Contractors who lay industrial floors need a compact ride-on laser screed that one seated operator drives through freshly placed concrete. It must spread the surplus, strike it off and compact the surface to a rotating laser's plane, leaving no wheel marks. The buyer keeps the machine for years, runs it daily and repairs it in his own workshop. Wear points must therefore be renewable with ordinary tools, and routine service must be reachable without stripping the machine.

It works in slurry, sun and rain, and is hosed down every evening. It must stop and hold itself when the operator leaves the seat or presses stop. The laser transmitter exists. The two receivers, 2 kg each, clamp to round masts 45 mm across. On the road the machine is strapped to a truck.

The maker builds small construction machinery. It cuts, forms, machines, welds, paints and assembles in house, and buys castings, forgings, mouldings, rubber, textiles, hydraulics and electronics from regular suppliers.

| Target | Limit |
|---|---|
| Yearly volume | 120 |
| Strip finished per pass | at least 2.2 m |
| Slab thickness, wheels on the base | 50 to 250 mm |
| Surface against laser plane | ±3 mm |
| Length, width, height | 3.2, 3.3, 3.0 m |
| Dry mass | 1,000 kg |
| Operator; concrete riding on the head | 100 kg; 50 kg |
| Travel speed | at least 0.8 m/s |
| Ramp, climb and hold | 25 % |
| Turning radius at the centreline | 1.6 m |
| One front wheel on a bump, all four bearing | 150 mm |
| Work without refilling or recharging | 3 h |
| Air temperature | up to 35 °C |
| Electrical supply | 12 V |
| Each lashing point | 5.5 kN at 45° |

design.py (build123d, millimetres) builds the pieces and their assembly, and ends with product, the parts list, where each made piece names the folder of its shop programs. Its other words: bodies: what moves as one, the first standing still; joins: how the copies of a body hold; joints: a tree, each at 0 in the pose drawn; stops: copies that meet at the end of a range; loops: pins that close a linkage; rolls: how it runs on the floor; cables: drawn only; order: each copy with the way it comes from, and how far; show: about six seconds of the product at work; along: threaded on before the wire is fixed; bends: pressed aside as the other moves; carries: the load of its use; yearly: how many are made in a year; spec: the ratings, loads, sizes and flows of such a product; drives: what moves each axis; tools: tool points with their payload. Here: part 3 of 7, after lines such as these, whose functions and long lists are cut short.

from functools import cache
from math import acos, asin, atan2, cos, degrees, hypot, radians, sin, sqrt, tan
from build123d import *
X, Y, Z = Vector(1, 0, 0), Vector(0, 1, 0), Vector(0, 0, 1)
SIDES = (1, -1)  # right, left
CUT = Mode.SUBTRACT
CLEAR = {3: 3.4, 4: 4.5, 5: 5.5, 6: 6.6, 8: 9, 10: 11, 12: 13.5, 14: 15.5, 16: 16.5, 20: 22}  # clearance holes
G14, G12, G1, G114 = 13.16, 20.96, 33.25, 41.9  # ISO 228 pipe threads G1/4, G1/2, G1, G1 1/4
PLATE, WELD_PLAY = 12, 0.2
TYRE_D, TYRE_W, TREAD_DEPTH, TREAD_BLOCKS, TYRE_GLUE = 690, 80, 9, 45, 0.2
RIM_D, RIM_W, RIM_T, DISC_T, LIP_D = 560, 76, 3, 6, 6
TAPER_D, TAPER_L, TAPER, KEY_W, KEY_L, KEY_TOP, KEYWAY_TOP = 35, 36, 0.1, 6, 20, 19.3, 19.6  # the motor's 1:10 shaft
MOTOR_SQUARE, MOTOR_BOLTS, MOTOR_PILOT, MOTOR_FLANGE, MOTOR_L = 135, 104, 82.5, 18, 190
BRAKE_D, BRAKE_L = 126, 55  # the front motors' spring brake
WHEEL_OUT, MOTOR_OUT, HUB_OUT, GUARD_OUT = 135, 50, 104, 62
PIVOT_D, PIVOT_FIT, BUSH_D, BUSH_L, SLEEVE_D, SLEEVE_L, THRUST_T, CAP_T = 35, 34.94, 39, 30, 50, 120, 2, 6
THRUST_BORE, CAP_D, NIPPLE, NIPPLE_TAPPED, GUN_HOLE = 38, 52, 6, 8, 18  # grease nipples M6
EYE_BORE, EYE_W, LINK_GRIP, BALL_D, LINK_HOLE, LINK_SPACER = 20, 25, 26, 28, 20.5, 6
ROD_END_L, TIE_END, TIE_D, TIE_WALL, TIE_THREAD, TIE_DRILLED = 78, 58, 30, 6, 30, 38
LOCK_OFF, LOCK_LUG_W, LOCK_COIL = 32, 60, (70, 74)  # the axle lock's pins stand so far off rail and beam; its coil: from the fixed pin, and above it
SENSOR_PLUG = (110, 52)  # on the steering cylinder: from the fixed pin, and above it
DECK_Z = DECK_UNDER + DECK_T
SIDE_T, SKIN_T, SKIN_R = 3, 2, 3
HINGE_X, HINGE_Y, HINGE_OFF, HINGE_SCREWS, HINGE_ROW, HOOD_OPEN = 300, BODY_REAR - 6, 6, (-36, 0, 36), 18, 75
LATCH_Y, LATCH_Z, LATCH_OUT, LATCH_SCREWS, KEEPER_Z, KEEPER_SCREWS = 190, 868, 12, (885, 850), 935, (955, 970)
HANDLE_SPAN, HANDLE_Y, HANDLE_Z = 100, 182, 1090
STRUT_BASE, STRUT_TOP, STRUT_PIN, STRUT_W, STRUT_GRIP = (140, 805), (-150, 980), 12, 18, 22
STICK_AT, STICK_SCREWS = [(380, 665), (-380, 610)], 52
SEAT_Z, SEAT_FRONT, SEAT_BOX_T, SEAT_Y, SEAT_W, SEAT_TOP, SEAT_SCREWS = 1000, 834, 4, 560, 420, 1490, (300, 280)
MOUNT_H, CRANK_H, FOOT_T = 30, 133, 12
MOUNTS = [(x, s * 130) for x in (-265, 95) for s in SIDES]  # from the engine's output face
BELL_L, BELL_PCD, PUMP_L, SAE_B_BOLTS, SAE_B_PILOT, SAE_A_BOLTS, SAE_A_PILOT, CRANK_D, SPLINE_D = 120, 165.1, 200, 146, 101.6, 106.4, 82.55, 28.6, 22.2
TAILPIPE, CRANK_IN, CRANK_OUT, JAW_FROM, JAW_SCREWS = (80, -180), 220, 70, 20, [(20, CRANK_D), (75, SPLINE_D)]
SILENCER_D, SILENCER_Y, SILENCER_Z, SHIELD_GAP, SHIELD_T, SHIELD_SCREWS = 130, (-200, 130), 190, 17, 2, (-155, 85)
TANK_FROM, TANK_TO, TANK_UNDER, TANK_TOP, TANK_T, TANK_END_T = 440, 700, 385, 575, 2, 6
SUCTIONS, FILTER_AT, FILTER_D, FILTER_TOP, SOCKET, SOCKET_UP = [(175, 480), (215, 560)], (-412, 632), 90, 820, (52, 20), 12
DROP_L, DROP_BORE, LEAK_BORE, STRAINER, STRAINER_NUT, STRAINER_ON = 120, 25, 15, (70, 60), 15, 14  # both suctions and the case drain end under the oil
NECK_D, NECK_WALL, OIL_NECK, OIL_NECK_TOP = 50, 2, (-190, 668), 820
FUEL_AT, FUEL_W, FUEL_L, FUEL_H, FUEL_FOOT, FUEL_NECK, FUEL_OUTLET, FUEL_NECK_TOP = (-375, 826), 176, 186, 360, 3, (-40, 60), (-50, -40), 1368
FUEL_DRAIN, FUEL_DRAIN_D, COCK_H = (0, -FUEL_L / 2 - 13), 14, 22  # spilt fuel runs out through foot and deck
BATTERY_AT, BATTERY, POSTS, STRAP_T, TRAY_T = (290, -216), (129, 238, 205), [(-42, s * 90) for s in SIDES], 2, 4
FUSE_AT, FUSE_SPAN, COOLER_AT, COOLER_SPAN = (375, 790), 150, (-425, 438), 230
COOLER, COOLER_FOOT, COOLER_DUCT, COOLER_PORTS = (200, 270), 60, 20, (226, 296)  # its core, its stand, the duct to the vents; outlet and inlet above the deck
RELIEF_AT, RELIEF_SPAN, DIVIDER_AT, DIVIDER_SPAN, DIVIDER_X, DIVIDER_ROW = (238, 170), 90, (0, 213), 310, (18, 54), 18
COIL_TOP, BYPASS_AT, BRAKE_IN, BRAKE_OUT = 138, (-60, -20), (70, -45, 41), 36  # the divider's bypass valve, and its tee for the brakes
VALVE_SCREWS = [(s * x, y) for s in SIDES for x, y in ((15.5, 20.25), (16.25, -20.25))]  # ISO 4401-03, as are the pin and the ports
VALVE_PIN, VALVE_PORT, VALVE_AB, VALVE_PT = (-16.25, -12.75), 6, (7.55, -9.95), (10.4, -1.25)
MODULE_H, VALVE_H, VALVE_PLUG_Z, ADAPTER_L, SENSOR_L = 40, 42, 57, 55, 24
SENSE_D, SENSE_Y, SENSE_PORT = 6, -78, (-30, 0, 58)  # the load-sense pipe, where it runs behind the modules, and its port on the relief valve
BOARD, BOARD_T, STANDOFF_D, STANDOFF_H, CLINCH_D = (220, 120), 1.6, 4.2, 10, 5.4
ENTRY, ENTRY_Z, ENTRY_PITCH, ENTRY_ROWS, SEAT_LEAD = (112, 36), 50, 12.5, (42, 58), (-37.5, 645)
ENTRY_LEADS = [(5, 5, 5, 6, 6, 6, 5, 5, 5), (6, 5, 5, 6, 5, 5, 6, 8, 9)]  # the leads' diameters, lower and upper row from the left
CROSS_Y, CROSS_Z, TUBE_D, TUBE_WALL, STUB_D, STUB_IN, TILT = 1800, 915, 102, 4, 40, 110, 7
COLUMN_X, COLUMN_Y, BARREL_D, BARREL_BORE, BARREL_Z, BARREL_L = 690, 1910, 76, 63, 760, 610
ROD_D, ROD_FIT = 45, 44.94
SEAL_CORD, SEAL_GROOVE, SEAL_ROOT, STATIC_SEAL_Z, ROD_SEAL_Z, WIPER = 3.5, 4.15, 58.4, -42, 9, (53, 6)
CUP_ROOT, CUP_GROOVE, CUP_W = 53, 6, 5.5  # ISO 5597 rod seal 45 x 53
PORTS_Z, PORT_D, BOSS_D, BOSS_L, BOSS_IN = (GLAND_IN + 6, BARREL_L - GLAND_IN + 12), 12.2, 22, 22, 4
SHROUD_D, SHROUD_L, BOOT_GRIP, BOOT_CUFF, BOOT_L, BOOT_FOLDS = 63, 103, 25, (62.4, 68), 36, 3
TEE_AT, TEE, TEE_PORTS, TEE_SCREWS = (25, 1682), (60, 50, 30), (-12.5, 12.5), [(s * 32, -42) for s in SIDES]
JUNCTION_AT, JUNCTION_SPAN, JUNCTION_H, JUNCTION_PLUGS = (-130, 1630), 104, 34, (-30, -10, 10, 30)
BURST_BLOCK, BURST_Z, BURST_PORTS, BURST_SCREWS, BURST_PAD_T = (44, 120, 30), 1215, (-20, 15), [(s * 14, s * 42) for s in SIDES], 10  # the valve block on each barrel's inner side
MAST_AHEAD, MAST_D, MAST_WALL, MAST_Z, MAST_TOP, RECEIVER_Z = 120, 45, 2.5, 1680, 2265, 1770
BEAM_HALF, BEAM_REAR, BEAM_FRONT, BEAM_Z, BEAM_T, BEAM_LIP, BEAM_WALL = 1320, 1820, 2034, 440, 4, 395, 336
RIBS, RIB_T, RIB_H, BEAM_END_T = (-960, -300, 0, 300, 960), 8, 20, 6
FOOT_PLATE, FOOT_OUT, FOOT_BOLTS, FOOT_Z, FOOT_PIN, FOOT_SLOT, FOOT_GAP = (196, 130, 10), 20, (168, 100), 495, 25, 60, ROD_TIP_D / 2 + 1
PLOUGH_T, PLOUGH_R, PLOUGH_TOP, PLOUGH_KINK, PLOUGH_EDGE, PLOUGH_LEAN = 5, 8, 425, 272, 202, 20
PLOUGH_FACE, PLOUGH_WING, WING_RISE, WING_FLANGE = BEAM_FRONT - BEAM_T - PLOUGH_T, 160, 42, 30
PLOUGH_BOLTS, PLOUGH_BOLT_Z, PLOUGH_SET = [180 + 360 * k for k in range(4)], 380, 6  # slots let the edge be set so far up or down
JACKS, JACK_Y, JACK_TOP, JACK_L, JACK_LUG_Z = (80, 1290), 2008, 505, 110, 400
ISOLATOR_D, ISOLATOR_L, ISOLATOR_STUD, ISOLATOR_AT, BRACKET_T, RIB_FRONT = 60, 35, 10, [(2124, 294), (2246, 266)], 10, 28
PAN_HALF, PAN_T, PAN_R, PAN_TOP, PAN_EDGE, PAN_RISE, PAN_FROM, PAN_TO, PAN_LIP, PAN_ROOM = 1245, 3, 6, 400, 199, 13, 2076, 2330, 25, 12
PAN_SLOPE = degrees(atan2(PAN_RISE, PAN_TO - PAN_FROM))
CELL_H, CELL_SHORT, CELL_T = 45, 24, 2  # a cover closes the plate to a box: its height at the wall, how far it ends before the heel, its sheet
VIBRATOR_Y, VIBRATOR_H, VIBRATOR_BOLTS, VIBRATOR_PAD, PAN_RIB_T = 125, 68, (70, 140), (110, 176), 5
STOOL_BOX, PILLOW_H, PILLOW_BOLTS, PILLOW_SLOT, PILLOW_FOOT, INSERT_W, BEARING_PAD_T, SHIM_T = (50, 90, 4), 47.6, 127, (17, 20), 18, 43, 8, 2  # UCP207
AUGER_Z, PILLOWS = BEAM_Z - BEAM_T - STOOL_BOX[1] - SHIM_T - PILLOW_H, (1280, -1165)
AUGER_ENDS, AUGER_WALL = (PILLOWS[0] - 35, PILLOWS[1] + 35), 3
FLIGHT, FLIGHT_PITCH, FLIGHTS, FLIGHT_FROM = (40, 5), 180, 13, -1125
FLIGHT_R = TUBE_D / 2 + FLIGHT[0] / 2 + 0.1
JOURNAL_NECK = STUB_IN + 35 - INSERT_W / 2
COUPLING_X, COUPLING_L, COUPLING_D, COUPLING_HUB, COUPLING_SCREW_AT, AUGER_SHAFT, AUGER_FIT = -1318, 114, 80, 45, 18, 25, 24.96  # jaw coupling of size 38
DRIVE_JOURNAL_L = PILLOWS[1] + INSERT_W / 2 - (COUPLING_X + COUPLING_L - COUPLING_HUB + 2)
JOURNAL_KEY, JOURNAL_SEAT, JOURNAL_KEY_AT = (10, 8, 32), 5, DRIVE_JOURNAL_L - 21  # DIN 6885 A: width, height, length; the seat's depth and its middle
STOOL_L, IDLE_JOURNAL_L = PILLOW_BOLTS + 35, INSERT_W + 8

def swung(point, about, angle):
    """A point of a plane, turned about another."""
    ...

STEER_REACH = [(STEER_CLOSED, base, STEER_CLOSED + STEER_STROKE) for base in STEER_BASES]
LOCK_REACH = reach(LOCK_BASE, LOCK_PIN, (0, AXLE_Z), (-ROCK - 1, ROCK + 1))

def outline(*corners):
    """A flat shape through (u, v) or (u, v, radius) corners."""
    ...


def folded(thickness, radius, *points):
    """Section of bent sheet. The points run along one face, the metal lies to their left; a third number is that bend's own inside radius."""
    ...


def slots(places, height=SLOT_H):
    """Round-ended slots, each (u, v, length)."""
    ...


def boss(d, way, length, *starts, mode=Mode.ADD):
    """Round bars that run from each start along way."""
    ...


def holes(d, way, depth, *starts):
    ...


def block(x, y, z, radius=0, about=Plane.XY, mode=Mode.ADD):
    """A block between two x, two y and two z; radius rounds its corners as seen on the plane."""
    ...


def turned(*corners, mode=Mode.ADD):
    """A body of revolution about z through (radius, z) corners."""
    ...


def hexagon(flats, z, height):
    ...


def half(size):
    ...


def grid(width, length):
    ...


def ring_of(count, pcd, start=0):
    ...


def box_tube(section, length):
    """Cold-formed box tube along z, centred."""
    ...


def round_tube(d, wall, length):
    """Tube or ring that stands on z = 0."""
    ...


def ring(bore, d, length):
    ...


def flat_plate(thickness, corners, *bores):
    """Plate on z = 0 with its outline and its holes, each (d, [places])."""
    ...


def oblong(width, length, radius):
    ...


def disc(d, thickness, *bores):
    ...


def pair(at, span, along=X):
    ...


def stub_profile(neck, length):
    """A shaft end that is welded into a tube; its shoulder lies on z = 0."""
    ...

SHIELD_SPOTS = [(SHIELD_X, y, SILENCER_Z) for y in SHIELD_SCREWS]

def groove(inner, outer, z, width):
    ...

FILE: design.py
def make_head_rib():
    rear, top, front = BEAM_REAR + 2 * BEAM_T, BEAM_Z + RIB_H, BEAM_FRONT + RIB_FRONT
    return flat_plate(RIB_T, [(rear, BEAM_Z), (BEAM_FRONT, BEAM_Z, 2 * BEAM_T), (BEAM_FRONT, BEAM_WALL), (front, BEAM_WALL, 12), (front, top, 24), (rear + 25, top, 10)])


def make_beam_end():
    rear, front, under, top = BEAM_REAR - 4, PLOUGH_FACE - 3, BEAM_LIP - 7, BEAM_Z + 10
    return flat_plate(BEAM_END_T, [(rear, under, 5), (front, under, 5), (front, top, 5), (rear, top, 5)])


def make_isolator_bracket():
    """Drawn in the machine's y and z: it reaches over the plate's wall and down to two isolators."""
    (y0, z0), (y1, z1) = ISOLATOR_AT
    rim, foot, neck, top = ISOLATOR_D / 2, BEAM_WALL + 14, PAN_TOP + PAN_ROOM, BEAM_Z + RIB_H - 6
    behind, ahead = PAN_FROM - PAN_ROOM, y0 - rim
    edge = [(BEAM_FRONT, foot), (behind, foot, 8), (behind, neck, 10), (ahead, neck, 10), (ahead, z0 - rim + 4, 24), (y1 + rim + 14, z1 - rim - 8, 26), (y1 + rim - 4, z1 + rim - 8, 26), (y0, top, 30), (BEAM_FRONT, top, 8)]
    with BuildPart() as part:
        add(flat_plate(BRACKET_T, edge, (10, ISOLATOR_AT)))
        extrude(outline((y0, z0 + 36, 10), (y1 - 24, z1 + 26, 10), (y0, neck + 6, 10)), BRACKET_T, mode=CUT)
    return part.part


def plough(side, length, wing=0):
    """The wing beyond the beam has a flange on top, and its edge rises toward the tip."""
    lean = radians(PLOUGH_LEAN)
    foot = PLOUGH_EDGE + PLOUGH_T * sin(lean)
    section = [(PLOUGH_FACE, PLOUGH_KINK), (PLOUGH_FACE - (PLOUGH_KINK - foot) * tan(lean), foot)]
    with BuildPart() as part:
        extrude(Plane.YZ * folded(PLOUGH_T, PLOUGH_R, (PLOUGH_FACE, PLOUGH_TOP), *section), side * (length + wing))
        if wing:
            tip, top = length + wing, PLOUGH_TOP + PLOUGH_R
            extrude(Plane.YZ.offset(tip) * folded(PLOUGH_T, PLOUGH_R, (PLOUGH_FACE - WING_FLANGE, top), (PLOUGH_FACE, top), *section), BEAM_END_T + 4 - wing)
            blade = Plane((0, *section[1]), x_dir=X, z_dir=(0, -cos(lean), sin(lean)))
            extrude(blade * outline((PAN_HALF, 0), (tip, 0), (tip, WING_RISE)), -PLOUGH_T, mode=CUT)
        holes(CLEAR[10], Y, PLOUGH_T, *[(side * x, PLOUGH_FACE, PLOUGH_BOLT_Z) for x in PLOUGH_BOLTS])
    return part.part


def make_right_plough():
    return plough(1, BEAM_HALF, PLOUGH_WING)


def make_left_plough():
    return plough(-1, BEAM_HALF - 4)


def make_jack_lug():
    """Welded to the plough, which hangs from it on a jack screw while its bolts are slack."""
    return flat_plate(PLATE, [(-15, -14, 8), (15, -14, 8), (15, PLOUGH_FACE - JACK_Y), (-15, PLOUGH_FACE - JACK_Y)], (12, [(0, 0)]))


def make_foot_plate():
    return flat_plate(FOOT_PLATE[2], oblong(*FOOT_PLATE[:2], 8), (CLEAR[10], grid(*FOOT_BOLTS)))


FOOT_SLOT_ENDS = (-2, FOOT_SLOT)  # the pin moves out by 57 when one lift is at its top and the other at its bottom


def foot_lug(bore, slotted):
    """Drawn about the pin; +x points outward. A foot's two lugs are reamed or milled in line after welding."""
    under, rear, front = BEAM_Z + FOOT_PLATE[2] - FOOT_Z, FOOT_OUT - 68, FOOT_OUT + 68
    with BuildPart() as part:
        extrude(outline((rear, under), (front, under), (front, 36, 18), (rear, 36, 18)), PLATE / 2, both=True)
        if slotted:
            extrude(slots([(sum(FOOT_SLOT_ENDS) / 2, 0, FOOT_SLOT_ENDS[1] - FOOT_SLOT_ENDS[0] + bore)], bore), PLATE, both=True, mode=CUT)
        else:
            holes(bore, Z, PLATE, (0, 0, -PLATE / 2))
    return part.part


def make_foot_lug():
    return foot_lug(FOOT_PIN, False)


def make_slotted_lug():
    return foot_lug(FOOT_PIN, True)


def make_bearing_stool():
    with BuildPart() as part:
        add(box_tube(STOOL_BOX, STOOL_L))
        holes(CLEAR[14], Y, STOOL_BOX[1], *[(0, -STOOL_BOX[1] / 2, z) for z in half(PILLOW_BOLTS)])
    return part.part


def make_bearing_pad():
    return flat_plate(BEARING_PAD_T, oblong(70, PILLOW_BOLTS + 36, 8), (CLEAR[14], pair((0, 0), PILLOW_BOLTS, Y)))


def make_pillow_shim():
    """A thicker or thinner one brings the auger in line with its motor."""
    return flat_plate(SHIM_T, oblong(STOOL_BOX[0] - 8, STOOL_L, 8), (CLEAR[14], pair((0, 0), PILLOW_BOLTS, Y)))


def make_auger_motor_plate():
    edge = [(BEAM_REAR - 4, BEAM_Z + 14, 10), (BEAM_REAR - 4, 280, 30), (1860, AUGER_Z - 66, 20), (1965, AUGER_Z - 66, 20), (BEAM_FRONT + 4, BEAM_WALL - 10, 20), (BEAM_FRONT + 4, BEAM_Z + 14, 10)]
    return flat_plate(PLATE, edge, (SAE_A_PILOT + 0.3, [(COLUMN_Y, AUGER_Z)]), (12, pair((COLUMN_Y, AUGER_Z), SAE_A_BOLTS)))  # SAE A face


def make_auger_tube():
    return round_tube(TUBE_D, AUGER_WALL, AUGER_ENDS[0] - AUGER_ENDS[1])


def make_auger_disc():
    return disc(TUBE_D - 2 * AUGER_WALL - 2 * WELD_PLAY, PLATE, (STUB_D + WELD_PLAY, [(0, 0)]))


def make_auger_flight():
    """One right-hand turn of flat bar on edge."""
    with BuildPart() as part:
        with BuildLine() as path:
            Helix(FLIGHT_PITCH, FLIGHT_PITCH, FLIGHT_R)
        with BuildSketch(Plane(path.line @ 0, x_dir=X, z_dir=Y)):
            Rectangle(*FLIGHT)
        sweep(is_frenet=True)
    return part.part


def make_drive_journal():
    with BuildPart() as part:
        turned(*stub_profile(JOURNAL_NECK, DRIVE_JOURNAL_L))
        extrude(Plane((PIVOT_FIT / 2 - JOURNAL_SEAT, 0, 0), x_dir=Z, z_dir=X) * slots([(JOURNAL_KEY_AT, 0, JOURNAL_KEY[2])], JOURNAL_KEY[0]), JOURNAL_KEY[1], mode=CUT)
    return part.part


def make_idle_journal():
    with BuildPart() as part:
        turned(*stub_profile(JOURNAL_NECK, IDLE_JOURNAL_L))
    return part.part


def make_vibrating_plate():
    with BuildPart() as part:
        extrude(Plane.YZ * folded(PAN_T, PAN_R, (PAN_FROM, PAN_TOP), (PAN_FROM, PAN_EDGE + PAN_RISE), (PAN_TO, PAN_EDGE), (PAN_TO + PAN_LIP + 5, PAN_EDGE + PAN_LIP)), PAN_HALF, both=True)
    return part.part


# Where the cover meets the plate's wall and its sole, in y and z
CELL_TOP = Vector(PAN_FROM + PAN_T, PAN_EDGE + PAN_RISE + CELL_H)
CELL_TIP = Vector(PAN_TO - CELL_SHORT, PAN_EDGE + CELL_SHORT * tan(radians(PAN_SLOPE)) + PAN_T / cos(radians(PAN_SLOPE)))
CELL_L, CELL_SLOPE = (CELL_TIP - CELL_TOP).length, degrees(atan2(CELL_TOP.Y - CELL_TIP.Y, CELL_TIP.X - CELL_TOP.X))


def on_cover(along, above=0):
    """A point in y and z, so far down the cover and so far above it."""
    return swung((CELL_TOP.X + along, CELL_TOP.Y + CELL_T + above), tuple(CELL_TOP)[:2], -CELL_SLOPE)


def make_plate_cover():
    return flat_plate(CELL_T, [(-PAN_HALF, 0), (PAN_HALF, 0), (PAN_HALF, CELL_L), (-PAN_HALF, CELL_L)])


def make_plate_end():
    """Shuts the box against the concrete."""
    sole = PAN_EDGE + CELL_SHORT * tan(radians(PAN_SLOPE))
    return flat_plate(CELL_T, [(PAN_FROM, PAN_EDGE + PAN_RISE, PAN_R + PAN_T), (CELL_TIP.X, sole), on_cover(CELL_L), on_cover(-PAN_T - 1)])


def make_vibrator_pad():
    return flat_plate(PLATE, oblong(*VIBRATOR_PAD, 8), (10, grid(*VIBRATOR_BOLTS)))


def make_plate_rib():
    """Stands on the cover, against the plate's wall; it passes under the vibrator."""
    wall, top, end = CELL_TOP.X, PAN_TOP - 10, CELL_L - 14
    return flat_plate(PAN_RIB_T, [(wall, CELL_TOP.Y + 10), on_cover(8), on_cover(end), (*on_cover(end, 18), 8), (*on_cover(62, 20), 30), (wall + 10, top, 5), (wall, top)])


def make_isolator_rib():
    """Stands like the others, and hangs on two isolators."""
    (y0, z0), (y1, z1) = ISOLATOR_AT
    wall, top, rim = CELL_TOP.X, PAN_TOP - 10, ISOLATOR_D / 2
    edge = [(wall, CELL_TOP.Y + 10), on_cover(8), on_cover(CELL_L - 14), (y1 + rim - 4, z1 + rim - 2, 24), (y0 + 10, z0 + rim + 4, 30), (wall + 10, top, 5), (wall, top)]
    return flat_plate(PAN_RIB_T, edge, (CLEAR[10], ISOLATOR_AT))


# ---------------------------------------------------------------- standard parts

FLATS = {5: 8, 6: 10, 8: 13, 10: 16, 12: 18, 14: 21, 16: 24, 20: 30}


def shank(d, length):
    turned((0, 0), (d / 2, 0), (d / 2, 0.6 - length), (d / 2 - 0.6, -length), (0, -length))


@cache
def hex_bolt(d, length):
    with BuildPart() as part:
        hexagon(FLATS[d], 0, {5: 3.5, 6: 4, 8: 5.3, 10: 6.4, 12: 7.5, 14: 8.8, 20: 12.5}[d])
        shank(d, length)
    return part.part


def hex_socket(flats, top, depth):
    with BuildSketch(Plane.XY.offset(top)) as shape:
        RegularPolygon(flats / 2, 6, major_radius=False)
    extrude(shape.sketch, -depth, mode=CUT)


@cache
def cap_screw(d, length):
    head, key = {5: (8.5, 4), 6: (10, 5), 8: (13, 6), 10: (16, 8), 12: (18, 10)}[d]
    with BuildPart() as part:
        boss(head, Z, d, (0, 0))
        shank(d, length)
        hex_socket(key, d, 0.55 * d)
    return part.part


@cache
def button_screw(d, length):
    head, height, key = {3: (5.7, 1.65, 2), 4: (7.6, 2.2, 2.5), 5: (9.5, 2.75, 3), 6: (10.5, 3.3, 4)}[d]
    with BuildPart() as part:
        turned((0, 0), (head / 2, 0), (head / 2, 0.15 * height), (0.4 * head, 0.6 * height), (0.22 * head + 0.3, height), (0, height))
        shank(d, length)
        hex_socket(key, height, 0.6 * height)
    return part.part


@cache
def set_screw(d, length):
    with BuildPart() as part:
        shank(d, length)
        hex_socket(d / 2, 0, 3)
    return part.part


@cache
def nut(d, height=None):
    """A plain nut of that height, or else one with a nylon insert."""
    body, whole = (height, height) if height else {5: (4.7, 6.2), 8: (6.8, 9.2), 10: (8.4, 11.4), 12: (10.8, 14.4), 14: (12.8, 17), 16: (14.8, 19.6), 20: (18, 24)}[d]
    with BuildPart() as part:
        hexagon(FLATS[d], 0, body)
        boss(0.92 * FLATS[d], Z, whole, (0, 0))
        holes(d, Z, whole, (0, 0))
    return part.part


WELD_NUTS = {5: (15.5, 5), 6: (18.5, 6.5), 8: (22.5, 10), 10: (26.5, 13)}  # DIN 977: flange, height


@cache
def weld_nut(d):
    flange, height = WELD_NUTS[d]
    with BuildPart() as part:
        boss(flange, Z, 0.2 * d, (0, 0))
        hexagon(FLATS[d], 0, height)
        holes(d, Z, height, (0, 0))
    return part.part


def clinch_nut():
    with BuildPart() as part:
        turned((2, -0.9), (CLINCH_D / 2, -0.9), (CLINCH_D / 2, 0), (3.95, 0), (3.95, 2), (2, 2))
    return part.part


def tapping_screw(d, length):
    with BuildPart() as part:
        turned((0, -length), (0.4, -length), (d / 2, 0.8 * d - length), (d / 2, 0), (4, 0), (4, 2), (2.6, 3.5), (0, 3.5))
    return part.part


def o_ring(bore):
    with BuildPart() as part:
        Torus((bore + SEAL_CORD) / 2, SEAL_CORD / 2)
    return part.part


def make_rod_seal():
    """A U-cup; its lips, toward -z, stand 0.3 into rod and groove."""
    inner, outer, w = ROD_D / 2, CUP_ROOT / 2, CUP_W / 2
    with BuildPart() as part:
        turned((inner + 0.1, w), (outer - 0.1, w), (outer + 0.3, -w), (outer - 1, -w), ((inner + outer) / 2, 0), (inner + 1, -w), (inner - 0.3, -w))
    return part.part


def studding(d, length):
    with BuildPart() as part:
        shank(d, length)
    return part.part


def make_grease_nipple():
    with BuildPart() as part:
        shank(NIPPLE, 4)
        hexagon(7, 0, 3)
        turned((0, 3), (2.4, 3), (2.4, 5.5), (3.25, 6.5), (3.25, 7.5), (2, 9.5), (0, 9.5))
    return part.part


def grommet(hole, wall, lip=3):
    r = hole / 2
    with BuildPart() as part:
        turned((r - lip, -2), (r + 2, -2, 1), (r + 2, 0), (r, 0), (r, wall), (r + 2, wall), (r + 2, wall + 2, 1), (r - lip, wall + 2))
    return part.part


# ---------------------------------------------------------------- bought units


def make_tyre():
    inner, outer, w, seat = RIM_D / 2 + TYRE_GLUE, TYRE_D / 2, TYRE_W / 2, RIM_W / 2 - LIP_D - TYRE_GLUE
    side = [(inner, seat), (inner + 8, seat), (inner + 26, w, 20), (outer - 9, w, 8), (outer, w - 22, 20)]
    with BuildPart() as part:
        turned(*side, *[(c[0], -c[1], *c[2:]) for c in side[::-1]])
        for s in SIDES:
            groove(TYRE_D - 2 * TREAD_DEPTH, TYRE_D + 2, s * 13, 6)
        with PolarLocations(outer, TREAD_BLOCKS, 180 / TREAD_BLOCKS):
            Box(2 * TREAD_DEPTH - 2, 13, 24, mode=CUT)
        with PolarLocations(outer, TREAD_BLOCKS):
            with Locations([(0, 0, s * 29) for s in SIDES]):
                Box(2 * TREAD_DEPTH + 14, 15, 30, mode=CUT)
    return part.part


MOTOR_PORTS, BRAKE_PORT = (-MOTOR_L + 28, -MOTOR_L + 62), (0, BRAKE_D / 2, -MOTOR_L - BRAKE_L / 2)


def make_wheel_motor():
    """Its flange face lies on z = 0; the G1/2 ports look toward +y."""
    with BuildPart() as part:
        block(half(MOTOR_SQUARE), half(MOTOR_SQUARE), (-MOTOR_FLANGE, 0), 16)
        turned((0, -MOTOR_L), (48, -MOTOR_L), (54, 6 - MOTOR_L), (54, -112), (58, -112), (58, -62), (52, -62), (52, 0), (MOTOR_PILOT / 2, 0), (MOTOR_PILOT / 2, 10), (38, 12), (38, 44), (34, 48), (0, 48))
        block(half(56), (30, 64), (8 - MOTOR_L, 82 - MOTOR_L), 6, Plane.XZ)
        holes(G12, -Y, 15, *[(0, 64, z) for z in MOTOR_PORTS])
        holes(CLEAR[12], -Z, MOTOR_FLANGE, *grid(MOTOR_BOLTS, MOTOR_BOLTS))
        holes(TAPER_D + 0.1, -Z, 110, (0, 0, 48))
        boss(14, -Z, 6, *[(*p, -MOTOR_L) for p in ring_of(7, 72)])
    return part.part


def make_braked_motor():
    """Springs clamp the discs at its back unless the G1/4 port has pressure."""
    with BuildPart() as part:
        add(make_wheel_motor())
        boss(BRAKE_D, -Z, BRAKE_L, (0, 0, -MOTOR_L))
        holes(G14, -Y, 12, BRAKE_PORT)
    return part.part


def make_wheel_motor_shaft():
    start = HUB_OUT - MOTOR_OUT
    end = start + TAPER_L
    with BuildPart() as part:
        turned((0, -61.9), (TAPER_D / 2, -61.9), (TAPER_D / 2, start), ((TAPER_D - TAPER * TAPER_L) / 2, end), (10, end), (10, end + 26), (9, end + 27), (0, end + 27))
        block((KEY_TOP - KEY_W, TAPER_D), half(KEY_W), (start + 8, start + 8 + KEY_L), mode=CUT)
    return part.part


def make_key(width, height, length):
    with BuildPart() as part:
        block((-height, 0), half(width), (0, length))
    return part.part


# Cylinders: outside, bore, rod, eye's outside, eye's bore, eye's width, pin to body at the base and at the closed rod
STEER_CYLINDER = (60, 50, 25, 48, BALL_D + 0.04, EYE_W, 42, 60)
TILT_CYLINDER = (42, 32, 18, 40, EYE_BORE, EYE_W, 32, 45)
LOCK_CYLINDER = (48, 40, 20, 40, EYE_BORE, EYE_W, 34, 38)
GAS_SPRING = (18, 15, 8, 20, STRUT_PIN, STRUT_W, 14, 14)
END_WALL, PLUNGER = 12, 16


def cylinder_eye(outer, bore, width):
    boss(outer, Z, width, (0, 0, -width / 2))
    holes(bore, Z, width, (0, 0, -width / 2))


def cylinder_case(sizes, lengths, ports=True):
    """The fixed pin stands on z, and the rod leaves along +x."""
    d, bore, rod, eye, pin, width, back, front = sizes
    closed, _, opened = lengths
    with BuildPart() as part:
        boss(d, X, closed - back - front, (back, 0, 0))
        boss(0.9 * min(width, d), X, back, (1, 0, 0))
        cylinder_eye(eye, pin, width)
        if ports:
            boss(BOSS_D, Y, d / 2 + 14, (back + 14, 0, 0), (closed - front - 14, 0, 0))
            holes(G14, -Y, 12, (back + 14, d / 2 + 14, 0), (closed - front - 14, d / 2 + 14, 0))
        holes(bore, X, opened - closed + PLUNGER, (back + END_WALL, 0, 0))
        holes(rod + 0.1, X, closed, (back + END_WALL, 0, 0))
    return part.part


def make_steering_cylinder():
    """The plug on top is that of the position sensor inside."""
    with BuildPart() as part:
        add(cylinder_case(STEER_CYLINDER, STEER_REACH[0]))
        boss(18, -Z, SENSOR_PLUG[1] - STEER_CYLINDER[1] / 2 - 2, (SENSOR_PLUG[0], 0, SENSOR_PLUG[1]))
    return part.part


def make_lock_cylinder():
    """A sealed unit: its oil passes from one side to the other only while the valve on top has current, and then through a throttle."""
    with BuildPart() as part:
        add(cylinder_case(LOCK_CYLINDER, LOCK_REACH, False))
        block((LOCK_COIL[0] - 20, LOCK_COIL[0] + 50), (LOCK_CYLINDER[1] / 2 + 1, 40), half(30), 3)
        boss(30, -Y, LOCK_COIL[1] - 40, (*LOCK_COIL, 0))
    return part.part

def cylinder_rod(sizes, lengths):
    d, bore, rod, eye, pin, width, back, front = sizes
    length = lengths[0] - back - END_WALL
    with BuildPart() as part:
        boss(rod, -X, length - pin / 2 - 1, (-pin / 2 - 1, 0, 0))
        boss(bore - 0.1, X, PLUNGER, (-length, 0, 0))
        cylinder_eye(eye, pin, width)
    return part.part


def make_rod_end():
    with BuildPart() as part:
        boss(50, Z, 18, (0, 0, -9))
        boss(20, X, ROD_END_L - 18, (18, 0, 0))
        cylinder_eye(36, BALL_D + 0.04, EYE_W)
    return part.part


def make_eye_ball():
    # The ball of a rod end or a cylinder's eye, which its bolt clamps, is drawn as a sleeve
    with BuildPart() as part:
        cylinder_eye(BALL_D, EYE_BORE, LINK_GRIP)
    return part.part


def make_engine():
    """V-twin; the crankshaft leaves its output face along +x."""
    foot = -CRANK_H
    with BuildPart() as part:
        block((-250, 0), half(200), (foot + 6, 100), 45, Plane.YZ)
        block((-290, -240), half(300), (foot, foot + FOOT_T), 12)
        extrude(Plane.YZ.offset(-345) * outline((-95, -115, 30), (95, -115, 30), (200, 130, 50), (120, 205, 40), (-120, 205, 40), (-200, 130, 50)), 100)
        boss(200, -X, 16, (-345, 0, 10))
        for s in SIDES:
            with Locations(Location((-135 - s * 15, 0, 0), (s * 45, 0, 0))):
                Box(100, 100, 250, align=(Align.CENTER, Align.CENTER, Align.MIN))
                with Locations([(0, 0, 115 + k * 14) for k in range(8)]):
                    Box(134, 128, 4)
            boss(32, X, 190, (-110, s * 125, 185))
        block((-320, -110), half(190), (200, 300), 30)
        boss(SILENCER_D, Y, SILENCER_Y[1] - SILENCER_Y[0], (TAILPIPE[0], SILENCER_Y[0], SILENCER_Z))
        boss(14, -X, SHIELD_GAP + 2, *SHIELD_SPOTS)
        holes(6, -X, 14, *SHIELD_SPOTS)
        boss(34, -Z, 400, (*TAILPIPE, 180))
        boss(72, X, 150, (-215, 125, -30))
        boss(68, -Y, 80, (-110, -95, -45))
        holes(CRANK_D + 0.1, -X, CRANK_IN + 0.1, (0, 0, 0))
        holes(CLEAR[10], Z, FOOT_T, *[(x, y, foot) for x, y in MOUNTS[:2]])
        holes(10, -X, 22, *[(0, *p) for p in ring_of(4, BELL_PCD, 45)])
    return part.part


CRANK_KEY, CRANK_KEY_AT, CRANK_KEY_L = 6.35, 25, 40
CRANK_KEY_TOP = CRANK_D / 2 + 2.8
PUMP_SPLINE, GEAR_SPLINE = (SPLINE_D, 13), (15.9, 9)  # SAE B and SAE A: diameter, teeth


def spline(d, teeth, start, end, play=0):
    """Teeth along x, cut away if there is play."""
    # The involute flanks are drawn straight
    with BuildSketch(Plane.YZ.offset(start)) as shape:
        Circle(d / 2 - 1.6 + play)
        with PolarLocations(d / 2 - 1.3, teeth, 90):
            Rectangle(2.6 + 2 * play, 2 + 2 * play)
    extrude(shape.sketch, end - start, mode=CUT if play else Mode.ADD)


def make_crankshaft():
    with BuildPart() as part:
        boss(CRANK_D, X, CRANK_IN + CRANK_OUT, (-CRANK_IN, 0, 0))
        chamfer(part.edges().filter_by(GeomType.CIRCLE), 1)
        block((CRANK_KEY_AT, CRANK_KEY_AT + CRANK_KEY_L), (CRANK_KEY_TOP - CRANK_KEY, CRANK_D), half(CRANK_KEY), mode=CUT)
    return part.part


def make_pump_shaft():
    with BuildPart() as part:
        boss(SPLINE_D, X, PUMP_L, (-6.1, 0, 0))
        spline(*PUMP_SPLINE, -42, -6.1)
        spline(*GEAR_SPLINE, PUMP_L - 33, PUMP_L, 0.03)
    return part.part


def make_service_shaft():
    with BuildPart() as part:
        boss(GEAR_SPLINE[0], X, 140, (-6, 0, 0))
        spline(*GEAR_SPLINE, -31, -6)
    return part.part


def make_bell_housing():
    x = MOUNTS[2][0]
    with BuildPart() as part:
        boss(190, X, 12, (0, 0, 0))
        boss(128, X, BELL_L, (0, 0, 0))
        block((BELL_L - 20, BELL_L), half(180), half(130), 50, Plane.YZ)
        block((x - 8, x + 8), half(150), (-CRANK_H, -40))
        block((x - 25, x + 25), half(300), (-CRANK_H, FOOT_T - CRANK_H), 12)
        holes(112, X, BELL_L - 10, (0, 0, 0))
        holes(16, Z, 70, (JAW_FROM + JAW_SCREWS[1][0], 0, 0))  # reaches the set screw
        holes(SAE_B_PILOT + 0.05, X, BELL_L, (0, 0, 0))
        holes(CLEAR[10], X, 12, *[(0, *p) for p in ring_of(4, BELL_PCD, 45)])
        holes(12, -X, 20, *[(BELL_L, y, 0) for y in half(SAE_B_BOLTS)])
        holes(CLEAR[10], Z, FOOT_T, *[(u, v, -CRANK_H) for u, v in MOUNTS[2:]])
    return part.part


def make_jaw_coupling():
    with BuildPart() as part:
        boss(65, X, 90, (0, 0, 0))
        holes(CRANK_D + 0.04, X, 50, (0, 0, 0))
        block((0, 50), (0, CRANK_KEY_TOP + 0.2), half(CRANK_KEY), mode=CUT)
        spline(*PUMP_SPLINE, 50, 90, 0.03)
        holes(8, Z, 33, *[(x, 0, 0) for x, _ in JAW_SCREWS])
    return part.part


def pump_flange(span, pilot, bolt, height):
    """A two-bolt SAE flange that bears on x = 0."""
    block((0, 14), half(span + 30), half(height), 0.4 * height, Plane.YZ)
    boss(pilot, -X, 6, (0, 0, 0))
    holes(CLEAR[bolt], X, 14, *[(0, y, 0) for y in half(span)])


TRAVEL_PORTS, CHARGE_PORT, CASE_PORT, RELEASE_PORT, GEAR_PORTS = [(60, 58, z) for z in (-30, 30)], (170, 70, 13), (112, 58, 35), (30, 58, -40), [(x, 42, -10) for x in (52, 118)]


def make_travel_pump():
    with BuildPart() as part:
        block((10, PUMP_L), half(116), (-68, 72), 20, Plane.YZ)
        block((PUMP_L - 60, PUMP_L), half(140), (-68, 72), 14, Plane.YZ)
        block((50, 120), half(70), (70, 110), 6)
        boss(38, Y, 170, (85, -85, 92))
        boss(38, Z, 50, (140, 0, 72))  # the brake release valve's coil, on the same plug
        holes(G14, -Y, 12, RELEASE_PORT)
        pump_flange(SAE_B_BOLTS, SAE_B_PILOT, 12, 120)
        holes(SPLINE_D + 0.1, X, PUMP_L + 6, (-6, 0, 0))
        holes(SAE_A_PILOT + 0.05, -X, 8, (PUMP_L, 0, 0))
        holes(10, -X, 20, *[(PUMP_L, y, 0) for y in half(SAE_A_BOLTS)])
        holes(G12, -Y, 15, *TRAVEL_PORTS, CHARGE_PORT, CASE_PORT)
    return part.part


def make_service_pump():
    with BuildPart() as part:
        block((10, 160), half(80), (-62, 44), 18, Plane.YZ)
        for x in (30, 95):
            block((x, x + 45), half(84), (-64, 46), 20, Plane.YZ)
        pump_flange(SAE_A_BOLTS, SAE_A_PILOT, 10, 96)
        holes(GEAR_SPLINE[0] + 0.1, X, 140.1, (-6, 0, 0))
        holes(G1, -Y, 18, GEAR_PORTS[0])
        holes(G12, -Y, 15, GEAR_PORTS[1])
    return part.part


BOBBIN_STUD, BOBBIN_HOLE = 25, 12


def rubber_mount(d, height, lower, stud=BOBBIN_STUD):
    """A bobbin with an M10 stud on top; beneath, a second stud to z = lower, or a tapped hole if that is above 0."""
    with BuildPart() as part:
        turned((0, lower), (5, lower), (5, 0), (d / 2, 0), (d / 2, 3), (d / 2 - 3, height / 2, 20), (d / 2, height - 3), (d / 2, height), (5, height), (5, height + stud), (0, height + stud))
    return part.part


def footed(span, width, along=X):
    """The 4 mm foot of a unit, with its two holes."""
    sizes = (span + 26, width) if along == X else (width, span + 26)
    block(half(sizes[0]), half(sizes[1]), (0, 4), 6)
    holes(CLEAR[8], Z, 4, *pair((0, 0), span, along))


def make_battery():
    with BuildPart() as part:
        block(half(BATTERY[0]), half(BATTERY[1]), (0, BATTERY[2]), 6)
        chamfer(part.edges().group_by(Axis.Z)[-1], 3)
        boss(17, Z, 18, *[(*p, BATTERY[2]) for p in POSTS])
    return part.part


def make_fused_terminal():
    """Clamps the plus post; the fuse stands on its arm."""
    with BuildPart() as part:
        boss(30, Z, 18, (0, 0))
        block(half(22), (0, 50), (4, 10))
        block(half(22), (26, 48), (10, 28), 3)
        holes(17, Z, 18, (0, 0))
    return part.part


def make_rod_boot():
    """Its cuff grips the shroud, whose end lies on z = 0; the folds hang below."""
    r, step, inner, outer = SHROUD_D / 2, BOOT_L / BOOT_FOLDS, *[d / 2 for d in BOOT_CUFF]
    folds = [(r - 4 * (k % 2), -k * step / 2) for k in range(1, 2 * BOOT_FOLDS + 1)]
    with BuildPart() as part:
        turned((inner, BOOT_GRIP), (outer, BOOT_GRIP, 1), (outer, 0), *folds, *[(u - 2, z) for u, z in folds[::-1]], (inner, 0))
    return part.part


def make_boot_clip():
    r = BOOT_CUFF[1] / 2 - 0.2
    with BuildPart() as part:
        add(ring(2 * r, 2 * r + 1.6, 9))
        block((-r - 9, -r - 0.4), half(22), (0, 9), 3, Plane.XZ)
    return part.part


def make_tee_block():
    """Two tees, each fed from above."""
    length, width, height = TEE
    with BuildPart() as part:
        block(half(length), half(width), (0, height))
        block(half(length + 28), (-width / 2 - 30, 8 - width / 2), (0, 4), 6)
        holes(CLEAR[8], Z, 4, *TEE_SCREWS)
        for y in TEE_PORTS:
            holes(G14, -Z, 12, (0, y, height))
            for s in SIDES:
                holes(G14, -s * X, 12, (s * length / 2, y, height / 2))
    return part.part


def make_burst_valve():
    """Shuts when a lift hose bursts, and the head stays up. The hoses enter its face, and a steel pipe leaves each end."""
    width, length, height = BURST_BLOCK
    with BuildPart() as part:
        block(half(width), half(length), (0, height), 2)
        holes(CLEAR[6], Z, height, *BURST_SCREWS)
        holes(G14, -Z, 12, *[(0, y, height) for y in BURST_PORTS])
        for s in SIDES:
            holes(G14, -s * Y, 12, (0, s * length / 2, height / 2))
    return part.part


def make_bus_junction():
    with BuildPart() as part:
        block(half(JUNCTION_SPAN + 18), half(28), (0, 4), 6)
        block(half(84), half(28), (4, 22), 4)
        boss(15, Z, JUNCTION_H - 22, *[(x, 0, 22) for x in JUNCTION_PLUGS])
        holes(CLEAR[6], Z, 4, *pair((0, 0), JUNCTION_SPAN))
    return part.part


def make_fuse_box():
    with BuildPart() as part:
        footed(FUSE_SPAN, 60)
        block(half(116), half(60), (4, 70), 6)
    return part.part


def make_oil_cooler():
    width, top = COOLER[0], COOLER_FOOT + COOLER[1]
    with BuildPart() as part:
        footed(COOLER_SPAN, 70, Y)
        block(half(50), half(160), (4, COOLER_FOOT))
        block((-25, 25 + COOLER_DUCT), half(width), (COOLER_FOOT, top), 8, Plane.YZ)
        block((25, 25 + COOLER_DUCT), half(width - 6), (COOLER_FOOT + 3, top - 3), 5, Plane.YZ, CUT)
        boss(190, -X, 40, (-25, 0, 200))
        boss(90, -X, 75, (-25, 0, 200))
        with Locations([(25, 0, 95 + k * 16) for k in range(14)]):
            Box(8, 170, 7, mode=CUT)
        holes(G12, Y, 15, *[(0, -width / 2, z) for z in COOLER_PORTS])
    return part.part


def make_fuel_cock():
    """Screws into the tank's outlet; its nipple looks toward -y, its handle toward -x."""
    with BuildPart() as part:
        boss(G14, -Z, 10, (0, 0))
        hexagon(19, 0, 8)
        block(half(18), half(18), (8, COCK_H + 10), 2)
        boss(8, -Y, 30, (0, 0, COCK_H))
        boss(8, -X, 18, (0, 0, COCK_H))
        block((-22, -18), half(8), (COCK_H - 6, COCK_H + 26), 3, Plane.YZ)
    return part.part


def make_oil_sensor():
    with BuildPart() as part:
        boss(G12, -Z, 12, (0, 0))
        boss(6, -Z, 24, (0, 0))
        hexagon(27, 0, 8)
        boss(16, Z, SENSOR_L, (0, 0))
    return part.part


def make_return_filter():
    top = FILTER_TOP - TANK_TOP - SOCKET_UP
    with BuildPart() as part:
        add(make_tank_fitting())
        turned((0, 16), (FILTER_D / 2, 16, 14), (FILTER_D / 2, top, 8), (0, top))
        holes(G12, -Z, 15, (0, 0, top))
    return part.part


def make_relief_valve():
    with BuildPart() as part:
        footed(RELIEF_SPAN, 50)
        block(half(60), half(50), (4, 70), 3)
        hexagon(27, 70, 16)
        boss(38, -Z, 52, (0, 0, COIL_TOP))
        holes(G12, -Y, 15, (0, 25, 20), (0, 25, 52))
        holes(G12, -X, 15, (30, 0, 40))
        holes(G14, X, 12, SENSE_PORT)
    return part.part


def make_flow_divider():
    """Without current its bypass is open and the four wheels turn freely against each other; it divides only while the operator holds the traction switch."""
    with BuildPart() as part:
        footed(DIVIDER_SPAN, 90)
        block(half(170), half(90), (4, 70), 4)
        boss(27, Z, 22, (60, 20, 70), (*BYPASS_AT, 70))
        boss(38, -Z, 52, (*BYPASS_AT, COIL_TOP))
        holes(G12, -Z, 15, (0, -DIVIDER_ROW, 70), (-50, DIVIDER_ROW, 70))
        holes(G12, Z, 15, *[p for x in DIVIDER_X for p in grid(2 * x, 2 * DIVIDER_ROW)])
        holes(G14, Y, 12, BRAKE_IN)
        holes(G14, Z, 12, *pair((0, 0), 2 * BRAKE_OUT))
    return part.part


def make_valve():
    with BuildPart() as part:
        block(half(46), half(68), (0, VALVE_H), 3)
        boss(42, Y, 196, (0, -98, 23.5))
        block(half(46), half(68), (VALVE_H, 60), mode=CUT)
        for s in SIDES:
            block(half(28), sorted((s * 50, s * 80)), (VALVE_H, VALVE_PLUG_Z + 15), 3)
        holes(CLEAR[5], Z, VALVE_H, *VALVE_SCREWS)
        boss(3, -Z, 3, VALVE_PIN)
    return part.part


def make_valve_module():
    """Lies under a valve: it keeps the drop across the spool at 10 bar whatever the other valves draw, limits the pressure in A and B, and tells its load to the pipe through the tee at its back."""
    with BuildPart() as part:
        block(half(46), half(80), (0, MODULE_H), 3)
        boss(24, Y, 136, (0, -68, MODULE_H / 2))
        block(half(14), (SENSE_Y - 7, -68), [MODULE_H / 2 + z for z in half(14)])
        holes(SENSE_D, X, 14, (-7, SENSE_Y, MODULE_H / 2))
        holes(CLEAR[5], Z, MODULE_H, *VALVE_SCREWS)
        holes(4, -Z, 5, (*VALVE_PIN, MODULE_H))
        boss(3, -Z, 3, VALVE_PIN)
    return part.part


def make_hose_adapter():
    """Brings a hose's union out from under the coils, where a spanner reaches it."""
    with BuildPart() as part:
        turned((0, -11), (G14 / 2, -11), (G14 / 2, 0), (9.4, 0), (9.4, 3), (7, 3), (7, ADAPTER_L), (0, ADAPTER_L))
        hexagon(19, ADAPTER_L - 22, 10)
        holes(VALVE_PORT, Z, ADAPTER_L + 11, (0, 0, -11))
    return part.part


def make_entry_plate():
    """Snaps into a wall whose outside is z = 0; each lead pierces a membrane of its own."""
    with BuildPart() as part:
        block(half(ENTRY[0] + 12), half(ENTRY[1] + 12), (0, 5), 5)
        block(half(ENTRY[0]), half(ENTRY[1]), (-SKIN_T, 0), 2)
        block(half(ENTRY[0] + 1.2), half(ENTRY[1] + 1.2), (-SKIN_T - 2, -SKIN_T), 2)
        for z, leads in zip(ENTRY_ROWS, ENTRY_LEADS):
            for k, d in enumerate(leads, -4):
                holes(d, -Z, 12, (k * ENTRY_PITCH, z - ENTRY_Z, 5))
    return part.part


def make_standoff():
    # The head, which is clinched flush into the sheet, is drawn as a tight seat
    with BuildPart() as part:
        boss(STANDOFF_D, Z, STANDOFF_H, (0, 0))
        boss(STANDOFF_D + 0.1, Z, SKIN_T, (0, 0))
        holes(3, -Z, 8, (0, 0, STANDOFF_H))
    return part.part


def make_tank_fitting():
    with BuildPart() as part:
        hexagon(50, 0, 16)
        turned((0, 0), (G114 / 2, 0), (G114 / 2, -18), (19, -18), (19, -150), (0, -150))
        holes(24, -Z, 160, (0, 0, 16))
    return part.part


def make_drop_pipe(size, bore):
    with BuildPart() as part:
        hexagon(50, 0, 16)
        turned((0, 0), (G114 / 2, 0), (G114 / 2, -18), (size / 2, -18), (size / 2, -DROP_L), (0, -DROP_L))
        holes(bore, -Z, DROP_L + 16, (0, 0, 16))
    return part.part


def make_tank_strainer():
    d, h = STRAINER
    with BuildPart() as part:
        boss(d, -Z, h, (0, 0, -STRAINER_NUT))
        hexagon(41, -STRAINER_NUT, STRAINER_NUT)
        holes(G1, -Z, STRAINER_NUT + 2, (0, 0, 0))
        holes(d - 4, -Z, h - 4, (0, 0, -STRAINER_NUT - 2))
        for way in (X, Y):
            holes(20, way, d + 2, *[-way * (d / 2 + 1) - Z * (STRAINER_NUT + h / 2 + z) for z in half(h / 2)])
    return part.part


def port_plug(size, head, length, key):
    with BuildPart() as part:
        boss(head, Z, 4, (0, 0))
        boss(size, -Z, length, (0, 0))
        hex_socket(key, 4, 8)
    return part.part


def make_filler_cap():
    with BuildPart() as part:
        turned((0, -10), (NECK_D / 2 - NECK_WALL - 1, -10), (NECK_D / 2 - NECK_WALL + 0.5, -7), (NECK_D / 2 - NECK_WALL + 0.5, 0), (32, 0), (32, 14, 6), (0, 14))
    return part.part


def make_fuel_cap():
    """A float on a twisted strip turns the gauge in its top."""
    reach_down = FUEL_NECK_TOP - DECK_Z - 20
    with BuildPart() as part:
        add(make_filler_cap())
        boss(38, Z, 3, (0, 0, 14))
        boss(6, -Z, reach_down, (0, 0, 0))
        boss(32, Z, 40, (0, 0, 150 - reach_down))
    return part.part


def make_sight_glass():
    with BuildPart() as part:
        hexagon(27, 0, 7)
        boss(G12, -Z, 9, (0, 0))
        holes(17, -Z, 2, (0, 0, 7))
    return part.part


def make_seat():
    height = SEAT_TOP - SEAT_Z
    with BuildPart() as part:
        block(half(SEAT_W + 20), (-215, 240), (28, 135), 70)
        fillet(part.edges().group_by(Axis.Z)[-1], 35)
        with BuildSketch(Plane((0, -165, 90), x_dir=X, z_dir=(0, -cos(radians(4)), -sin(radians(4))))) as back:
            add(outline((-SEAT_W / 2 - 10, 0, 40), (SEAT_W / 2 + 10, 0, 40), (SEAT_W / 2 - 10, height - 88, 85), (10 - SEAT_W / 2, height - 88, 85)))
        cushion = extrude(back.sketch, 85, mode=Mode.PRIVATE)
        add(cushion.fillet(28, [e for f in cushion.faces().sort_by(SortBy.AREA)[-2:] for e in f.edges()]))
        for s in SIDES:
            block((s * SEAT_SCREWS[0] / 2 - 16, s * SEAT_SCREWS[0] / 2 + 16), half(380), (0, 30))
        holes(8, Z, 18, *grid(*SEAT_SCREWS))
    return part.part


def make_joystick():
    """Mounted under the panel, whose underside is z = 0."""
    with BuildPart() as part:
        block(half(66), half(66), (-70, 0), 5)
        turned((0, 0), (21, 0), (21, 8), (15, 14), (18, 19), (12, 25), (14, 30), (9, 36), (12, 50), (21.5, 72, 20), (19, 100, 16), (0, 100))
        holes(5, -Z, 12, *grid(STICK_SCREWS, STICK_SCREWS))
    return part.part


def panel_unit(hole, behind, face, height, wall=SKIN_T):
    """A round unit that clips into a panel whose face is z = 0."""
    with BuildPart() as part:
        turned((0, -behind), (hole / 2 - 0.1, -behind), (hole / 2 - 0.1, -8), (hole / 2 + 0.5, -wall - 0.1), (hole / 2 - 0.1, -wall - 0.1), (hole / 2 - 0.1, 0), (face / 2, 0), (face / 2, height, 2), (0, height))
    return part.part


def make_stop_button():
    with BuildPart() as part:
        add(panel_unit(22.3, 50, 29, 6))
        turned((0, 6), (10, 6), (10, 14), (20, 14), (20, 26, 8), (0, 28))
    return part.part


def make_key_switch():
    with BuildPart() as part:
        add(panel_unit(19, 45, 28, 7, SIDE_T))
        block(half(2), half(8), (7, 16))
        block(half(4), half(24), (14, 38), 8, Plane.YZ)
    return part.part


def make_rocker_switch():
    with BuildPart() as part:
        block(half(21), half(15), (0, 2))
        block(half(19), half(12.7), (-11, 0))
        block(half(7.8), half(4.8), (-17.1, -11))
        extrude(Plane.XZ * outline((-8.3, 2), (8.3, 2), (8.3, 5), (-8.3, 3)), 5, both=True)
    return part.part


def make_bow_handle():
    with BuildPart() as part:
        extrude(Plane.XZ * folded(10, 6, (HANDLE_SPAN / 2 + 5, 0), (HANDLE_SPAN / 2 + 5, 34), (-HANDLE_SPAN / 2 - 5, 34), (-HANDLE_SPAN / 2 - 5, 0)), 5, both=True)
        holes(5, Z, 12, *pair((0, 0), HANDLE_SPAN))
    return part.part


def hinge_leaf(way, knuckles, pin):
    """The pin lies on x, and the panel HINGE_OFF toward +y."""
    with BuildPart() as part:
        block(half(96), (HINGE_OFF - 2, HINGE_OFF), sorted((way * 6, way * 28)))
        for x in knuckles:
            boss(10, X, x[1] - x[0], (x[0], 0, 0))
            block(x, (1, HINGE_OFF), sorted((way * 2.8, way * 8)))
        (boss if pin else holes)(5 if pin else 5.1, X, 96, (-48, 0, 0))
        holes(CLEAR[5], Y, 2, *[(x, HINGE_OFF - 2, way * HINGE_ROW) for x in HINGE_SCREWS])
    return part.part


def make_latch_base():
    """Drawn about the loop's pivot, which lies on y; the panel is LATCH_OUT toward -x."""
    with BuildPart() as part:
        block((-LATCH_OUT, 2 - LATCH_OUT), half(24), (-45, 28))
        block((-LATCH_OUT, 6), half(20), (-8, 8), 3, Plane.XZ)
        block((-LATCH_OUT, 6), half(16), (-45, -28))
        holes(5.1, Y, 20, (0, -10, 0))
        holes(CLEAR[5], X, 2, *[(-LATCH_OUT, 0, z - LATCH_Z) for z in LATCH_SCREWS])
    return part.part


def make_latch_grip():
    with BuildPart() as part:
        block((-6, 10), half(32), (-105, -45), 7, Plane.YZ)
    return part.part


def make_latch_loop():
    top = KEEPER_Z - LATCH_Z + 5
    with BuildPart() as part:
        boss(5, Y, 30, (0, -15, 0), (0, -15, top + 2.5))
        for s in SIDES:
            block(half(5.2), sorted((s * 12.5, s * 17.5)), (-3, top + 5.5))
    return part.part


def make_latch_keeper():
    with BuildPart() as part:
        block((0, 2), half(20), (-5, 44))
        block((0, LATCH_OUT + 1.5), half(20), (-5, 5))
        holes(CLEAR[5], X, 2, *[(0, 0, z - KEEPER_Z) for z in KEEPER_SCREWS])
    return part.part


RECEIVER_AHEAD = 80


def make_receiver():
    """Drawn about the mast that it clamps."""
    with BuildPart() as part:
        with Locations((0, RECEIVER_AHEAD, 0)):
            Cylinder(35, 222, align=(Align.CENTER, Align.CENTER, Align.MIN))
        boss(76, Z, 14, (0, RECEIVER_AHEAD, 0), (0, RECEIVER_AHEAD, 210))
        boss(20, -Z, 16, (0, RECEIVER_AHEAD + 10, 0))
        for z in (20, 170):
            boss(MAST_D + 12, Z, 26, (0, 0, z))
            block(half(26), (0, RECEIVER_AHEAD), (z, z + 26))
            boss(10, -Y, 42, (0, 0, z + 13))
            boss(28, -Y, 12, (0, -42, z + 13))
        holes(MAST_D, Z, 230, (0, 0))
    return part.part


def tube_plug(d, wall):
    grip = d / 2 - wall + 0.4
    with BuildPart() as part:
        turned((0, -14), (grip - 1, -14), (grip, -11), (grip, 0), (d / 2, 0), (d / 2, 5, 2), (0, 5))
    return part.part


def make_pillow_block():
    """UCP207 hung from its foot; the shaft lies on x."""
    with BuildPart() as part:
        block(half(48), half(167), (PILLOW_H - PILLOW_FOOT, PILLOW_H), 12)
        boss(94, X, 32, (-16, 0, 0))
        block(half(30), half(88), (0, PILLOW_H - 2))
        holes(52.1, X, 50, (-25, 0, 0))
        holes(72.1, X, 20.2, (-10.1, 0, 0))
        extrude(Plane((0, 0, PILLOW_H), x_dir=Y, z_dir=-Z) * slots([(y, 0, PILLOW_SLOT[1]) for y in half(PILLOW_BOLTS)], PILLOW_SLOT[0]), PILLOW_FOOT, mode=CUT)
    return part.part


def make_bearing_insert():
    """Its collar, with the set screw, lies toward +z."""
    with BuildPart() as part:
        add(ring(PIVOT_D, 52, INSERT_W + 8))
        boss(72, Z, 20, (0, 0, INSERT_W / 2 - 10))
        holes(PIVOT_D, Z, INSERT_W, (0, 0))
        holes(8, Y, 26, (0, 0, INSERT_W + 2))
    return part.part


AUGER_KEY, JOURNAL_KEY_TOP = (8, 15.8), PIVOT_FIT / 2 - JOURNAL_SEAT + JOURNAL_KEY[1]
COUPLING_SCREWS = [(COUPLING_SCREW_AT, AUGER_FIT), (COUPLING_L - COUPLING_SCREW_AT, PIVOT_FIT)]  # where each stands, and the shaft that it bears on


def make_auger_coupling():
    """Two hubs with a spider between them, which takes up 0.3 of offset and 1 degree; the motor's end lies on z = 0."""
    with BuildPart() as part:
        boss(66, Z, COUPLING_L, (0, 0))
        boss(COUPLING_D, Z, 40, (0, 0, COUPLING_L / 2 - 20))
        for bore, width, top, z in ((AUGER_SHAFT, *AUGER_KEY, 0), (PIVOT_D, JOURNAL_KEY[0], JOURNAL_KEY_TOP + 0.3, COUPLING_L - COUPLING_HUB)):
            holes(bore, Z, COUPLING_HUB, (0, 0, z))
            block((0, top), half(width), (z, z + COUPLING_HUB), mode=CUT)
        holes(8, Y, 33, *[(0, 0, z) for z, _ in COUPLING_SCREWS])
    return part.part


def make_journal_key():
    with BuildPart() as part:
        extrude(slots([(0, 0, JOURNAL_KEY[2])], JOURNAL_KEY[0]), JOURNAL_KEY[1])
    return part.part


def make_auger_motor():
    """SAE A flange on x = 0, body toward -x, ports on top."""
    with BuildPart() as part:
        block((-14, 0), half(SAE_A_BOLTS + 26), half(92), 38, Plane.YZ)
        boss(SAE_A_PILOT, X, 6, (0, 0, 0))
        boss(80, -X, 95, (0, 0, 0))
        boss(92, -X, 60, (-90, 0, 0))
        block((-88, -18), half(48), (20, 56), 6)
        holes(G12, -Z, 15, (-36, 0, 56), (-70, 0, 56))
        holes(CLEAR[12], -X, 14, *[(0, y, 0) for y in half(SAE_A_BOLTS)])
        holes(AUGER_FIT + 0.1, -X, 66, (6, 0, 0))
    return part.part


def make_auger_motor_shaft():
    with BuildPart() as part:
        turned((0, -59.9), (AUGER_FIT / 2, -59.9), (AUGER_FIT / 2, 49), (AUGER_SHAFT / 2 - 1, 50), (0, 50))
        block((AUGER_KEY[1] - 7.3, AUGER_SHAFT), half(AUGER_KEY[0]), (18, 46), mode=CUT)
    return part.part
